Water laboratories count bacteria and weigh solids by drawing a measured sample through a thin filter disc. They need a reusable vacuum filter holder with a funnel and a stopper, which stands in the neck of a suction flask or a manifold port.

The user lays in a disc with flat forceps, closes the holder, pours the sample and watches its level fall. Nothing may pass round the disc, and closing must not drag or wrinkle it. Afterwards the disc must lift out whole. The holder is used many times a day with wet, gloved hands. It comes apart without tools for washing and is steam sterilised. Samples are watery; solvents are excluded, except ethanol as a wipe.

The maker moulds laboratory plastics and rubber. Assembly is by hand at a bench, without jigs.

| Subject | Target or limit |
|---|---|
| Filter disc | 47 mm across, 0.15 mm thick |
| Open filter area | at least 9 cm² |
| Sample | 100 ml in one pour |
| Flask neck | takes a standard No. 8 stopper: 41 mm tapering to 33 mm over 25 mm |
| Outlet | at least 15 mm below the stopper, clear of the flask's side arm |
| Overall height | at most 140 mm |
| Width | at most 70 mm, as holders stand side by side |
| Mass with sample | at most 200 g, so that the flask stays steady |
| Vacuum | 1 bar of difference, with the disc clogged |
| Hand effort, any step | at most 50 N pushing or 2 N m twisting |
| Opening or closing | within 10 seconds |
| Knock | 20 N sideways at the top, without coming apart |
| Sterilising | steam at 121 °C for 30 minutes |
| Volume | 20,000 a year |

# The design

**What the disc and the vacuum ask for**

1. **Loads.** A clogged disc passes the whole vacuum to whatever carries it. On a support 38.5 mm across, that is 0.1 MPa × 1,164 mm² = 116 N; I design the deck for 120 N. Another load case is the 20 N knock at the top.

2. **A wide funnel over a smaller filter.** The open filter is 36 mm across, or 10.2 cm². A straight funnel of that bore would need 98 mm of height for 100 ml. With about 71 mm of holder below the filter, that exceeds the 140 mm limit. I widen the bore to 50.4 mm just above the filter and let it grow by 1° a side. The sample then reaches the underside of the flange, 50 mm up, and the brim holds about 113 ml. A 20° slope at the bottom drains to the filter.

**Closing without dragging the disc**

3. **Screw, not snap.** Squeezing the seal takes an estimated 95 N. A push-on funnel would ask for all of it by hand, nearly twice the limit. A thread multiplies the hand's effort: 95 N × (26 mm × 0.34 + 20 mm × 0.3) = 1.4 N m, with friction taken as 0.3.

4. **Three starts.** The thread is 53 mm across with a 2 mm pitch. One start would need 3.7 turns over its 7.35 mm of engagement. Three starts give a 6 mm lead and 1.2 turns. The lead angle is only 2.1°, so friction holds the setting.

5. **Seal beneath the disc.** An O-ring on top would grip the disc and turn it with the funnel, unless a separate slip ring were added. I put the O-ring below. Rubber, with friction near 0.8, holds the disc, while the funnel's polished foot, near 0.3, slides over it. They touch only in the last 30° of turn.

6. **A fixed squeeze.** The O-ring is 2.5 mm thick and lies on a ledge 2 mm below the support's top. The foot lands on the disc over the support's rim, so the squeeze is 20% whatever the disc's thickness. Tightened to 2 N m, the thread gives about 135 N; the 40 N beyond the seal's share goes into the support. With the clogged disc's 116 N, the spokes and the base's floor then carry about 156 N.

7. **Getting the disc out.** Eight lugs centre the disc in a 47.3 mm seat. Between them its edge hangs free over a gutter. When the funnel comes off, the O-ring lifts the disc to 1 mm below the base's rim, with 7 mm of air under its edge for the forceps.

**Carrying the disc and draining it**

8. **Fine ridges.** The support plate has ridges 0.25 mm wide and grooves 0.65 mm wide, so 73% of the ridged face is open. The disc bends over a groove with 0.1 × 0.65² / (2 × 0.15²) = 0.9 MPa. Eight slots drain the grooves.

9. **Eight spokes.** They stand on the base's floor. The deck is 1.2 mm thick below the grooves and reaches at most 5.8 mm from a spoke to a slot: 3 × 0.1 × 5.8² / 1.2² = 7 MPa, without counting the rim's help. Polypropylene yields at several times that.

**Joining the holder to the flask**

10. **Separate base and stem.** In one piece, the support plate could only be reached from below through a 9.4 mm tube. With the stem off, a finger pushes the plate out through the base's spigot, whose bore is 18.45 mm at the end.

11. **A plain taper between them.** A thread here would add crevices on the filtrate's side. The taper is 1 in 10 on the diameter, engages 10 mm and is 0.05 mm tight, so it wedges over the last 0.5 mm. Another 2 mm is free before anything bottoms, which takes up 0.2 mm of wear or scatter on the diameter. Vacuum pulls the joint tighter.

12. **The stopper grips only above.** Its hole is 13 mm where it holds the stem, which measures 13.55 to 14.2 mm there. It opens to 15.5 mm at the lower end, so the lowest 10 mm adds no friction. The stem ends 16.5 mm below the rubber.

**Materials**

13. The funnel is polycarbonate: clear, and stiff at 121 °C, where acrylic softens. Base, stem and plate are polypropylene, which bears steam and detergent. A steel base of the same shape, about 12 cm³, would weigh some 95 g instead of 11 g and take the filled holder past 200 g. The stopper is EPDM rubber.

**Making**

- **Funnel:** injection moulded on a polished core. Two slides form the thread, and no seam crosses the foot. The gate sits on a small nub at the flange.
- **Base:** injection moulded, parted at the top bead. A sleeve forms the thread and unscrews round a fixed core, while the 24 grip ribs keep the piece from turning in the cavity.
- **Stem:** injection moulded on one long core. Every bore narrows towards the tip, so it draws without an undercut.
- **Support plate:** injection moulded, parted low on the rim, away from disc and seal. The gate lies on a flat 0.5 mm deep, so its stub stays clear of the base.
- **Stopper:** compression moulded and cured, with the hole on a pin and the parting at the wide end.
- **Bought:** silicone O-ring 38 × 2.5 mm; cellulose ester disc, 47 mm, 0.45 micron.

**Assembly**

1. Push the stopper on the stem, wide end first, up to the cone.
2. Push the base's spigot into the stem.
3. Lay the O-ring on the ledge, inside the lugs.
4. Press the support plate through it, spokes down, to the floor. The lugs nip the O-ring by 0.35 mm against the plate, which keeps both in the base.
5. Lay in the disc and screw down the funnel.
6. Test under vacuum.

**Check against the brief**

| Target | Verdict |
|---|---|
| Filter disc 47 mm | met: 47.3 mm seat |
| Disc not dragged or wrinkled, and out whole | to be tested with wet discs: the hold rests on estimated friction, the release on the O-ring's lift |
| Open area 9 cm² | met: 10.2 cm² |
| Sample 100 ml | met: 113 ml at the brim |
| No. 8 neck | met: 41 to 33 mm over 25 mm |
| Outlet 15 mm below stopper | met: 16.5 mm |
| Height 140 mm | met: 126 mm |
| Width 70 mm | met: 60.2 mm over flange and nub |
| Mass 200 g | met: about 70 g plus 100 g of water; 183 g if brimful |
| Vacuum 1 bar | to be tested: the plate's deck bears it at 7 MPa, but the base's floor and the sealing are still to be proved, the floor by a sum for 156 N |
| Effort 50 N, 2 N m | to be tested: estimates are 40 N for the taper, 32 N for the stopper, 1.4 N m for the funnel. Likely missed: pulling the stopper straight from the flask. That takes an estimated 25 N after seating by hand with 30 N, but the vacuum presses it in with at least 0.1 MPa × 855 mm² = 86 N, which in proportion makes about 71 N. Twisting it loose within 2 N m must be tried; if that fails, the stopper needs a slicker surface |
| Opening in 10 s | to be tested: 1.2 turns, about four wrist strokes, in wet gloves too: the base has ribs, but the funnel's wall is smooth and needs some if it slips |
| Knock 20 N | to be tested: the stem's neck sees 20 N × 85 mm / 148 mm³ = 11 MPa, but the taper and the stopper hold only by friction, which has yet to be worked out without vacuum, against these 1.7 N m at the stopper and about 1.4 N m at the taper |
| Steam 121 °C | to be tested, over repeated cycles |
| Volume 20,000 | met: every made piece is moulded |

**Trade-offs I accept**

- The gutter under the thread has no drain. It lies outside the seal, and the user tips it out and swabs it.
- Thread and taper must be slackened before sterilising, so that the plastics are unloaded and steam reaches the seals.

design.py (build123d, millimetres) builds the pieces and their assembly, and ends with product, the parts list, where each made piece names the folder of its shop programs. Its other words: bodies: what moves as one, the first standing still; joints: a tree, each at 0 in the pose drawn; after: joints that move first; holds_by: the pair that keeps a setting, or hand, or load; stops: copies that meet at the end of a range; order: each copy with the way it comes from, and how far; show: about six seconds of the product at work; stands: false if it is held, hung or bolted down; mounted: what a wall, door or bench holds; comes_out: pulls right out; carries: the load of its use; yearly: how many are made in a year; spec: the ratings, loads, sizes and flows of such a product; fills: oil, gas, sand, potting or vacuum in a vessel, not drawn.

FILE: design.py
"""Vacuum filter holder for 47 mm membranes: funnel, screw base, outlet stem and flask stopper."""
from math import radians, tan

from build123d import *


DRAFT, RIB_DRAFT = 1, 0.5
EDGE, FINE_EDGE, BLEND = 0.5, 0.3, 2  # radii on mouldings
PLAY = 0.2  # a side, between moulded pieces

# Stopper, from its small end: standard No. 8, for the neck of a suction flask; 48 Shore A
STOPPER_TOP_D, STOPPER_END_D, STOPPER_H, STOPPER_EDGE = 41, 33, 25, 0.6
HOLE_EXIT_D = 15.5
GRIP_D, GRIP_H, GRIP_LEAD = 13, 12, 0.8  # the part of the hole that grips the stem

# Stem, from its tip
TIP_D, TIP_OUT, STEM_WALL, STEM_TAPER = 11.8, 16.5, 1.2, 1.7
STEM_H, LIP_D, LIP_H = 58, 26.8, 1.2
HUB_D, HUB_Z, HUB_STEP = 25, 52, 0.3
CONE_SLOPE = 40  # from the socket down to the stopper

# Plain taper between stem and base, 1 in 10 on the diameter: it wedges, seals and bears over its whole length
MOUTH_D, TAPER, SPIGOT_IN, PRESS = 22.4, 0.1, 10, 0.05  # pushed in by hand
TAKE_UP = 2  # a small, worn or steamed spigot seats up to this much deeper before anything bottoms

# Base, from the edge of its skirt
SKIRT_D, SKIRT_WALL, SKIRT_TAPER, BASE_H = 56, 1.3, 1, 18.5
BEAD_D, BEAD_H = 58, 1.8
RIBS, RIB_FOOT_R, RIB_HEAD_R, RIB_SINK = 24, 0.7, 0.8, 0.1
FLOOR_Z, WELL_D, WELL_Z = 8.8, 43.5, 7.6
BOSS_D, BOSS_Z, BOSS_STEP = 26, 6.8, 0.3
BASE_WALL, SUMP_Z, SUMP_SLOPE = 1.5, 9.2, 5  # the floor falls inward to the spigot
THREAD_D, PITCH, STARTS = 53, 2, 3  # round, right hand, 0.7 deep
SEAT_D, SEAT_DEPTH = 47.3, 1.5  # filter 47 seat, between lugs that end level with the rim
LUGS, LUG_W, LUG_T, LUG_LEAD, LUG_RELIEF = 8, 1.5, 0.8, 0.5, 0.4  # forceps pass between them, under the disc's edge

# Membrane and seal. The O-ring lies beneath the membrane: the rubber holds it still while the funnel's polished foot
# slides on top for the last 30 degrees, and lifts its edge once the funnel is off
MEMBRANE_D, MEMBRANE_T, OPEN_D = 47, 0.15, 36  # filter disc 47 and its open part
ORING_D, CORD, SQUEEZE = 38, 2.5, 0.5  # silicone of 50 Shore A
NIP = 0.35  # the lugs wedge the O-ring against the support plate, which keeps both in the base

# Support plate, from its top face
PLATE_D, PLATE_RIM_H, DECK_T = 38.5, 4, 1.2
GROOVES, CREST_W, RIDGE_H, RIDGE_FLANK = 20, 0.25, 0.5, 15  # fine ridges carry the membrane
SPOKES, SPOKE_W = 8, 1.2  # they stand on the base's floor
SLOT_W, SLOT_R, SLOT_DRAFT, CROSS_GROOVES = 1, 3.1, 3, 4  # a slot between each two spokes drains the grooves
GATE_FLAT = 0.5  # keeps the gate's stub inside the rim's circle, clear of the base's wall

# Funnel, from the face of its foot
FUNNEL_D, FUNNEL_WALL, FUNNEL_TAPER, FUNNEL_H = 54, 1.8, 1, 55.5
FLANGE_D, FLANGE_Z, FLANGE_H = 60, 50, 2
RIM_D, RIM_WALL = 58, 1.5
NUB_W, NUB_OUT, NUB_DROP, NUB_ANGLE = 1.6, 0.2, 0.8, -85
FOOT_D, FOOT_T, FOOT_RELIEF, INNER_SLOPE = 44, 1.3, 1.8, 20  # foot and ledge drain inward
SLEEVE_H = 6  # the threaded sleeve reaches down round the seat


def spread(length, angle):
    """How far a face at that angle leans out over a length."""
    return length * tan(radians(angle))


def socket_r(depth):
    """The taper's radius at a depth below the stem's mouth."""
    return (MOUTH_D - TAPER * depth) / 2


NECK_Z = TIP_OUT + STOPPER_H
NECK_R = TIP_D / 2 + spread(NECK_Z, STEM_TAPER)
SOCKET_DEPTH = SPIGOT_IN + TAKE_UP
ROOT_Z = BOSS_Z - BOSS_STEP
BASE_Z = STEM_H + TAKE_UP - ROOT_Z
SPIGOT_Z = ROOT_Z - SOCKET_DEPTH
SPIGOT_R, ROOT_R = socket_r(SPIGOT_IN) + PRESS / 2, socket_r(-TAKE_UP) + PRESS / 2
BEAD_Z = BASE_H - BEAD_H
GUTTER_Z = FLOOR_Z + BASE_WALL
LAND_Z = BASE_H - SEAT_DEPTH  # the top of the support plate
LEDGE_Z = LAND_Z - (CORD - SQUEEZE)  # the O-ring lies here, on the base's inner wall
PLATE_R = PLATE_D / 2
FLAT_R, PLATE_PARTING_Z = PLATE_R - GATE_FLAT, EDGE - PLATE_RIM_H
SUMP_R = PLATE_R + PLAY - spread(LEDGE_Z - SUMP_Z, RIB_DRAFT)
DRAIN_R = ROOT_R - BASE_WALL
LUG_R = SEAT_D / 2 + LUG_T
FOOT_Z = LAND_Z + MEMBRANE_T  # once the O-ring is squeezed, the foot lands on the membrane over the plate's rim
THREAD_TOP = BASE_H - FOOT_Z
SHOULDER_Z = THREAD_TOP + 2 * PLAY
WALL_TOP_R = FUNNEL_D / 2 + spread(FLANGE_Z - SHOULDER_Z, FUNNEL_TAPER)


def sump_z(r):
    """The height of the base's floor under the support plate."""
    return SUMP_Z - spread(SUMP_R - r, SUMP_SLOPE)


def blend(sketch, corners, radius):
    """Rounds the corners of a section that lie at these points."""
    fillet([sketch.vertices().sort_by_distance((r, z, 0))[0] for r, z in corners], radius)


def make_stopper():
    rim = [(STOPPER_END_D / 2, 0), (STOPPER_TOP_D / 2, STOPPER_H)]
    hole = [(GRIP_D / 2 + GRIP_LEAD, STOPPER_H), (GRIP_D / 2, STOPPER_H - GRIP_LEAD),
            (GRIP_D / 2, STOPPER_H - GRIP_H), (HOLE_EXIT_D / 2, 0)]
    with BuildPart() as stopper:
        with BuildSketch(Plane.XZ) as section:
            Polygon(*rim, *hole, align=None)
            blend(section, rim, STOPPER_EDGE)
        revolve(axis=Axis.Z)
    return stopper.part


def make_stem():
    floor_r, floor_z = socket_r(SOCKET_DEPTH), STEM_H - SOCKET_DEPTH
    cone_h = spread(floor_r + STEM_WALL - NECK_R, CONE_SLOPE)
    cone = [(NECK_R, NECK_Z), (floor_r + STEM_WALL, NECK_Z + cone_h)]
    hub_r = HUB_D / 2 - spread(STEM_H - LIP_H - HUB_Z, DRAFT)
    hub = [(hub_r - HUB_STEP, HUB_Z - HUB_STEP), (hub_r, HUB_Z)]
    lip = [(HUB_D / 2, STEM_H - LIP_H), (LIP_D / 2, STEM_H - LIP_H), (LIP_D / 2, STEM_H)]
    mouth = (MOUTH_D / 2, STEM_H)
    floor, throat = (floor_r, floor_z), (NECK_R - STEM_WALL, floor_z - cone_h)
    tip = [(TIP_D / 2 - STEM_WALL, 0), (TIP_D / 2, 0)]
    with BuildPart() as stem:
        with BuildSketch(Plane.XZ) as section:
            Polygon(*cone, *hub, *lip, mouth, floor, throat, *tip, align=None)
            blend(section, [*cone, throat], BLEND)
            blend(section, [mouth, floor], EDGE)
            blend(section, hub + lip + tip, FINE_EDGE)
        revolve(axis=Axis.Z)
    return stem.part


def make_rib():
    """A grip rib with a round foot, standing on the origin."""
    with BuildPart() as rib:
        with BuildSketch(Plane.XZ) as section:
            Polygon((0, 0), (RIB_FOOT_R, 0), (RIB_HEAD_R, BEAD_Z + BEAD_H / 2), (0, BEAD_Z + BEAD_H / 2), align=None)
            blend(section, [(RIB_FOOT_R, 0)], EDGE)
        revolve(axis=Axis.Z)
    return rib.part


def make_lug():
    """A lug on +X: its shoulder nips the O-ring, and its post centres the membrane."""
    nip_r, shelf_z, foot_z = PLATE_R + CORD - NIP, LAND_Z - LUG_RELIEF, GUTTER_Z - EDGE
    shelf = [(SEAT_D / 2, shelf_z), (nip_r, shelf_z)]
    with BuildPart() as lug:
        with BuildSketch(Plane.XZ) as section:
            Polygon((nip_r, foot_z), (LUG_R + spread(BASE_H - foot_z, RIB_DRAFT), foot_z), (LUG_R, BASE_H),
                    (SEAT_D / 2 + LUG_LEAD, BASE_H), (SEAT_D / 2, BASE_H - LUG_LEAD), *shelf, align=None)
            blend(section, shelf, FINE_EDGE)
        revolve(axis=Axis.Z)
        with BuildSketch(Plane.XY.offset(foot_z)):
            Rectangle(THREAD_D / 2, LUG_W, align=(Align.MIN, Align.CENTER))
        extrude(amount=BASE_H, taper=RIB_DRAFT, mode=Mode.INTERSECT)
    return lug.part


def make_base():
    skirt_r = SKIRT_D / 2 - SKIRT_WALL
    skirt = [(skirt_r, 0), (SKIRT_D / 2, 0)]
    bead = [(SKIRT_D / 2 + spread(BEAD_Z, SKIRT_TAPER), BEAD_Z), (BEAD_D / 2, BEAD_Z), (BEAD_D / 2, BASE_H)]
    gutter = [(THREAD_D / 2, BASE_H), (THREAD_D / 2, GUTTER_Z), (WELL_D / 2 + spread(LEDGE_Z - GUTTER_Z, RIB_DRAFT), GUTTER_Z)]
    ledge = [(WELL_D / 2, LEDGE_Z), (PLATE_R + PLAY, LEDGE_Z)]
    sump = [(SUMP_R, SUMP_Z), (DRAIN_R, sump_z(DRAIN_R))]
    spigot = [(SPIGOT_R - BASE_WALL, SPIGOT_Z), (SPIGOT_R, SPIGOT_Z), (ROOT_R, ROOT_Z)]
    boss = [(BOSS_D / 2, ROOT_Z), (BOSS_D / 2, BOSS_Z)]
    floor = [(WELL_D / 2, WELL_Z), (WELL_D / 2, FLOOR_Z), (skirt_r - spread(FLOOR_Z, DRAFT), FLOOR_Z)]
    with BuildPart() as base:
        with BuildSketch(Plane.XZ) as section:
            Polygon(*skirt, *bead, *gutter, *ledge, *sump, *spigot, *boss, *floor, align=None)
            blend(section, [*skirt, bead[-1], *gutter, *sump, *floor], EDGE)
            blend(section, spigot, FINE_EDGE)
        revolve(axis=Axis.Z)
        # Grip ribs
        with PolarLocations(SKIRT_D / 2 - RIB_SINK, RIBS, start_angle=180 / RIBS):
            add(Pos(Z=RIB_SINK) * Rot(Y=SKIRT_TAPER) * Rot(Z=180) * make_rib())
        # Lugs round the seat
        with PolarLocations(0, LUGS, start_angle=180 / LUGS):
            add(make_lug())
    return base.part


def make_support_plate():
    open_r, deck_z, pitch = OPEN_D / 2, -RIDGE_H - DECK_T, OPEN_D / 2 / GROOVES
    groove_w, spoke_r, slot_l = pitch - CREST_W, SUMP_R - EDGE, open_r - CREST_W / 2 - SLOT_R
    rim = [(open_r + spread(PLATE_RIM_H, DRAFT), -PLATE_RIM_H), (PLATE_R + spread(PLATE_RIM_H, RIB_DRAFT), -PLATE_RIM_H)]
    with BuildPart() as plate:
        # Spokes, coned beneath to stand on the base's floor
        with BuildSketch(Plane.XY.offset(deck_z)):
            with PolarLocations(0, SPOKES // 2, angular_range=180):
                Rectangle(2 * PLATE_D, SPOKE_W)
        extrude(amount=-LAND_Z, taper=RIB_DRAFT)
        with BuildSketch(Plane.XZ):
            Polygon((0, 0), (0, sump_z(DRAIN_R) - LAND_Z), (DRAIN_R, sump_z(DRAIN_R) - LAND_Z), (spoke_r, sump_z(spoke_r) - LAND_Z),
                    (spoke_r + spread(LAND_Z - SUMP_Z, DRAFT), 0), align=None)
        revolve(axis=Axis.Z, mode=Mode.INTERSECT)
        # Deck and rim, with rings of grooves between the ridges
        with BuildSketch(Plane.XZ) as section:
            Polygon((0, 0), (0, deck_z), (open_r, deck_z), *rim, (PLATE_R, 0), align=None)
            blend(section, rim, EDGE)
            blend(section, [(PLATE_R, 0)], FINE_EDGE)
            with Locations([((ring + 1) * pitch - groove_w / 2, -RIDGE_H / 2) for ring in range(GROOVES)]):
                Trapezoid(groove_w, RIDGE_H, 90 - RIDGE_FLANK, rotation=180, mode=Mode.SUBTRACT)
        revolve(axis=Axis.Z)
        # Slots up through the deck; the ridges bridge them
        with BuildSketch(Plane.XY.offset(deck_z)):
            with PolarLocations(SLOT_R, SPOKES, start_angle=180 / SPOKES):
                Rectangle(slot_l, SLOT_W, align=(Align.MIN, Align.CENTER))
        extrude(amount=DECK_T, taper=SLOT_DRAFT, mode=Mode.SUBTRACT)
        # Cross grooves lead from the innermost rings to the slots
        with BuildSketch():
            with PolarLocations(pitch / 3, CROSS_GROOVES, start_angle=180 / SPOKES):
                Rectangle(SLOT_R, groove_w, align=(Align.MIN, Align.CENTER))
        extrude(amount=-RIDGE_H, taper=RIDGE_FLANK, mode=Mode.SUBTRACT)
        # Gate flat on the rim, at the end of a spoke
        with BuildSketch(Plane.XY.offset(PLATE_PARTING_Z)):
            with Locations((FLAT_R, 0)):
                Rectangle(PLATE_R, PLATE_R, align=(Align.MIN, Align.CENTER))
        extrude(amount=LAND_Z, both=True, taper=-RIB_DRAFT, mode=Mode.SUBTRACT)
    return plate.part


def make_funnel():
    flange_top, bore_r = FLANGE_Z + FLANGE_H, FUNNEL_D / 2 - FUNNEL_WALL
    rim_r, rim_lean = RIM_D / 2 - RIM_WALL, spread(FUNNEL_H - flange_top, DRAFT)
    foot = [(OPEN_D / 2, 0), (FOOT_D / 2, 0), (FOOT_D / 2 + FOOT_RELIEF, FOOT_RELIEF), (LUG_R + PLAY, FOOT_RELIEF)]
    sleeve = [(LUG_R + PLAY + spread(SLEEVE_H + FOOT_RELIEF, RIB_DRAFT), -SLEEVE_H), (THREAD_D / 2, -SLEEVE_H)]
    shoulder = [(THREAD_D / 2, SHOULDER_Z), (FUNNEL_D / 2, SHOULDER_Z)]
    flange = [(WALL_TOP_R, FLANGE_Z), (FLANGE_D / 2, FLANGE_Z), (FLANGE_D / 2, flange_top)]
    rim = [(RIM_D / 2, flange_top), (RIM_D / 2 - rim_lean, FUNNEL_H), (rim_r, FUNNEL_H)]
    ledge_w = rim_r - rim_lean - (WALL_TOP_R - FUNNEL_WALL)
    ledge = [(rim_r - rim_lean, flange_top), (WALL_TOP_R - FUNNEL_WALL, flange_top - spread(ledge_w, INNER_SLOPE))]
    cone = [(bore_r, FOOT_T + spread(bore_r - OPEN_D / 2, INNER_SLOPE)), (OPEN_D / 2 + spread(FOOT_T, DRAFT), FOOT_T)]
    with BuildPart() as funnel:
        with BuildSketch(Plane.XZ) as section:
            Polygon(*foot, *sleeve, *shoulder, *flange, *rim, *ledge, *cone, align=None)
            blend(section, [*foot[1:3], *sleeve, *flange, *rim[1:], *ledge], EDGE)
            blend(section, [foot[0], foot[3]], FINE_EDGE)
            blend(section, shoulder[:1], PLAY)
            blend(section, cone, FUNNEL_WALL / 2)
        revolve(axis=Axis.Z)
        # Nub across flange and rim, which takes the gate
        with BuildSketch(Plane.XZ) as nub:
            under = (FLANGE_D / 2 + NUB_OUT, FLANGE_Z - NUB_DROP)
            Polygon((WALL_TOP_R - EDGE, FLANGE_Z - NUB_DROP), under, (FLANGE_D / 2 + NUB_OUT, flange_top),
                    (RIM_D / 2 + NUB_OUT, FUNNEL_H - EDGE), (WALL_TOP_R, FUNNEL_H - EDGE), align=None)
            blend(nub, [under], EDGE)
        extrude(amount=NUB_W / 2, both=True)
    return funnel.part


def make_membrane():
    with BuildPart() as membrane:
        with BuildSketch():
            Circle(MEMBRANE_D / 2)
        extrude(amount=MEMBRANE_T)
    return membrane.part


def make_o_ring():
    # At its free size; in place it is stretched 1.3% and squeezed 20% between ledge and membrane
    with BuildPart() as o_ring:
        Torus((ORING_D + CORD) / 2, CORD / 2)
    return o_ring.part


if __name__ == "__main__":
    assembly = Compound(children=[
        Pos(Z=TIP_OUT) * make_stopper(),  # Stopper-1
        Pos(Z=0) * make_stem(),  # Stem-1
        Pos(Z=BASE_Z) * make_base(),  # Base-1
        Pos(Z=BASE_Z + LAND_Z) * make_support_plate(),  # Support plate-1
        Pos(Z=BASE_Z + (LEDGE_Z + LAND_Z) / 2) * make_o_ring(),  # O-ring-1
        Pos(Z=BASE_Z + LAND_Z) * make_membrane(),  # Membrane-1
        Pos(Z=BASE_Z + FOOT_Z) * Rot(Z=NUB_ANGLE) * make_funnel(),  # Funnel-1
    ])

UP = [0, 0, 1]
THREAD = {"d": THREAD_D, "pitch": PITCH, "starts": STARTS}
BASE_THREAD = {"male": False, **THREAD, "from": [0, 0, BASE_H], "to": [0, 0, GUTTER_Z + EDGE]}
FUNNEL_THREAD = {"male": True, **THREAD, "from": [0, 0, -SLEEVE_H], "to": [0, 0, THREAD_TOP]}
LEAD = STARTS * PITCH
SEALS, FREE = 360 * SQUEEZE / LEAD, 360 * (SLEEVE_H + THREAD_TOP) / LEAD  # the O-ring bears; the thread lets go
WEDGES = PRESS / TAPER  # the taper touches this far before it is home
FUNNEL_UP, MEMBRANE_UP, PLATE_UP = 30, 16, 12  # lifted clear of the base
CLEAR = 360 * FUNNEL_UP / LEAD
SEAT = [0, 0, BASE_Z + LAND_Z]
MOUTH = [0, 0, BASE_Z + FOOT_Z + FUNNEL_H - 2]
FUNNEL_GRIP = [(FUNNEL_D / 2 + WALL_TOP_R) / 2, 0, BASE_Z + FOOT_Z + (SHOULDER_Z + FLANGE_Z) / 2]
BASE_GRIP = [SKIRT_D / 2 + spread(FLOOR_Z, SKIRT_TAPER), 0, BASE_Z + FLOOR_Z]
MEMBRANE_GRIP = [MEMBRANE_D / 2 - 1, 0, BASE_Z + FOOT_Z]  # its free edge, between two lugs
SEAL = ["O-ring-1", "Funnel-1"]  # they press on each other through the membrane
THREAD_AND_SEAL = [SEAL, ["Funnel-1", "Base-1"]]

product = {
    "name": "Vacuum filter holder, 47 mm, with funnel and stopper",
    "yearly": 20000,
    "pieces": {
        "Stopper": {"folder": "stopper", "material": "rubber EPDM", "finish": "#454848 rubber"},
        "Stem": {"folder": "stem", "material": "PP medical", "finish": "translucent white plastic"},
        "Base": {"folder": "base", "material": "PP medical", "finish": "#0aa5ea plastic", "threads": [BASE_THREAD]},
        "Support plate": {"folder": "support_plate", "material": "PP medical", "finish": "white plastic"},
        "Funnel": {"folder": "funnel", "material": "PC", "finish": "clear", "threads": [FUNNEL_THREAD]},
        "O-ring": {"bought": f"ORING {ORING_D}x{CORD}", "material": "silicone", "finish": "white rubber"},
        "Membrane": {"bought": "membrane filter disc 47 mm, 0.45 micron, porous", "material": "cellulose ester", "finish": "white", "grams": 0.08},
    },
    "bodies": {"stopper": ["Stopper-1"], "stem": ["Stem-1"], "base": ["Base-1", "O-ring-1"], "plate": ["Support plate-1"],
               "membrane": ["Membrane-1"], "funnel": ["Funnel-1"]},
    "joints": [
        {"name": "stem", "type": "slide", "on": "stopper", "moves": "stem", "at": [0, 0, NECK_Z], "axis": UP,
         "range": [0, NECK_Z], "comes_out": True, "holds_by": ["Stopper-1", "Stem-1"]},
        {"name": "base", "type": "slide", "on": "stem", "moves": "base", "at": [0, 0, STEM_H], "axis": UP,
         "range": [0, SPIGOT_IN], "comes_out": True, "holds_by": ["Stem-1", "Base-1"]},
        # The thread lets go at FREE, 1.2 turns; from there to CLEAR the funnel is lifted without turning
        {"name": "funnel", "type": "screw", "on": "base", "moves": "funnel", "at": SEAT, "axis": UP, "pitch": LEAD,
         "range": [0, CLEAR], "comes_out": True, "holds_by": SEAL},
        # The membrane lies loose once the funnel is off, and is lifted freely
        {"name": "membrane", "type": "slide", "on": "base", "moves": "membrane", "at": SEAT, "axis": UP,
         "range": [0, MEMBRANE_UP], "comes_out": True, "after": {"funnel": CLEAR}},
        # For washing, a finger pushes the plate out through the spigot
        {"name": "plate", "type": "slide", "on": "base", "moves": "plate", "at": SEAT, "axis": UP,
         "range": [0, PLATE_UP], "comes_out": True, "holds_by": ["O-ring-1", "Support plate-1"],
         "after": {"funnel": CLEAR, "membrane": MEMBRANE_UP}},
    ],
    "stops": [{"joint": "stem", "at": 0, "between": ["Stem-1", "Stopper-1"]},
              {"joint": "base", "at": 0, "between": ["Base-1", "Stem-1"]},
              {"joint": "funnel", "at": 0, "between": ["Funnel-1", "Membrane-1"]},
              {"joint": "membrane", "at": 0, "between": ["Membrane-1", "Support plate-1"]},
              {"joint": "plate", "at": 0, "between": ["Support plate-1", "Base-1"]}],
    "order": [
        {"put": ["Stem-1"]},
        {"put": ["Stopper-1"], "from": [0, 0, -1], "travel": 45},
        {"put": ["Base-1"], "from": UP, "travel": 15},
        {"put": ["O-ring-1"], "from": UP, "travel": 6},
        {"put": ["Support plate-1"], "from": UP, "travel": 15},
        {"put": ["Membrane-1"], "from": UP, "travel": 6},
        {"put": ["Funnel-1"], "from": UP, "travel": 15},  # screwed down on the membrane
    ],
    "show": [
        {"move": {"funnel": CLEAR}, "seconds": 2},
        {"move": {"membrane": MEMBRANE_UP}, "seconds": 1},
        {"move": {"membrane": 0}, "seconds": 1},
        {"move": {"funnel": 0}, "seconds": 2},
    ],
    "stands": False,
    "mounted": ["Stopper-1"],  # a suction flask's neck holds it, not a wall or bench
    "fills": [{"in": "Funnel-1", "of": "water", "litres": 0.1}],
    "carries": [{"on": ["Support plate-1"], "newtons": 120}],  # full vacuum, spread evenly by a clogged membrane
    "spec": {
        "mates": [["Base-1", "filter 47"], ["Membrane-1", "filter disc 47"]],
        "wetted": ["Funnel-1", "O-ring-1", "Membrane-1", "Support plate-1", "Base-1", "Stem-1"],
        "meets": ["water", "ethanol", "autoclave"],  # ethanol as a wipe; steam with thread and taper slack
        "range_c": [4, 121],  # it filters cold or at room temperature; 121 is for sterilising
        "bar": 1,  # here and under flows: vacuum below the membrane, never pressure in the open funnel
        "grams": 170,  # 70 g, and its 100 ml of water
        "flows": [{"of": "water", "bar": 1, "in": MOUTH, "out": [0, 0, 1]}],
        "loads": [{"joint": "funnel", "newton_metres": 2}],
        "acts": [
            {"act": "push base into stem", "joint": "base", "from": SPIGOT_IN, "to": 0, "grip": "Base-1",
             "at": BASE_GRIP, "hold": "Stem-1", "by": [["Base-1", "Stem-1"]],
             "curve": [[SPIGOT_IN, 0], [WEDGES, 0], [0, 40]], "source": "worked"},
            {"act": "push stem into stopper", "joint": "stem", "from": NECK_Z, "to": 0, "grip": "Base-1",
             "at": BASE_GRIP, "hold": "Stopper-1", "by": [["Stem-1", "Stopper-1"]],
             "curve": [[NECK_Z, 0], [21, 0], [12, 9], [6, 19], [0, 32]], "source": "worked"},
            {"act": "seat stopper in flask", "mate": "suction flask neck for a No. 8 stopper", "from": 15, "to": 0, "grip": "Base-1",
             "at": BASE_GRIP, "hold": "flask", "by": ["rubber wedging in the neck"],
             "curve": [[15, 0], [3, 0], [1.5, 12], [0, 30]], "source": "usual value, estimated"},
            {"act": "screw cap open", "joint": "funnel", "from": 0, "to": FREE, "grip": "Funnel-1",
             "at": FUNNEL_GRIP, "hold": "Base-1", "by": THREAD_AND_SEAL,
             "curve": [[0, 1200], [SEALS / 2, 400], [SEALS, 30], [FREE, 20]], "source": "worked"},
            {"act": "push support plate in", "joint": "plate", "from": PLATE_UP, "to": 0, "grip": "Support plate-1",
             "at": SEAT, "hold": "Base-1", "by": [["O-ring-1", "Support plate-1"]],
             "curve": [[PLATE_UP, 0], [PLATE_RIM_H, 0], [2.5, 14], [0, 12]], "source": "worked"},
            {"act": "lay membrane", "joint": "membrane", "from": MEMBRANE_UP, "to": 0, "grip": "Membrane-1",
             "at": MEMBRANE_GRIP, "hold": "Base-1", "by": [],
             "curve": [[MEMBRANE_UP, -0.001], [0, -0.001]], "source": "worked"},
            {"act": "screw cap close", "joint": "funnel", "from": FREE, "to": 0, "grip": "Funnel-1",
             "at": FUNNEL_GRIP, "hold": "Base-1", "by": THREAD_AND_SEAL,
             "curve": [[FREE, 20], [SEALS, 30], [SEALS / 2, 480], [0, 1400]], "source": "worked"},
            {"act": "thin pick", "joint": "membrane", "from": 0, "to": MEMBRANE_UP, "grip": "Membrane-1",
             "at": MEMBRANE_GRIP, "hold": "Base-1", "by": ["wet adhesion"],
             "curve": [[0, 0], [0.5, 0.2], [3, 0.003], [MEMBRANE_UP, 0.003]], "source": "usual value, estimated"},
            {"act": "pull stopper from flask", "mate": "suction flask neck for a No. 8 stopper", "from": 0, "to": 15, "grip": "Stopper-1",
             "at": [STOPPER_TOP_D / 2, 0, NECK_Z - 2], "hold": "flask", "by": ["rubber wedging in the neck"],
             "curve": [[0, 25], [1.5, 10], [3, 0.7], [15, 0.7]], "source": "usual value, estimated"},
            {"act": "pull base from stem", "joint": "base", "from": 0, "to": SPIGOT_IN, "grip": "Base-1",
             "at": BASE_GRIP, "hold": "Stem-1", "by": [["Base-1", "Stem-1"]],
             "curve": [[0, 27], [WEDGES, 0.4], [SPIGOT_IN, 0.4]], "source": "worked"},
        ],
    },
}
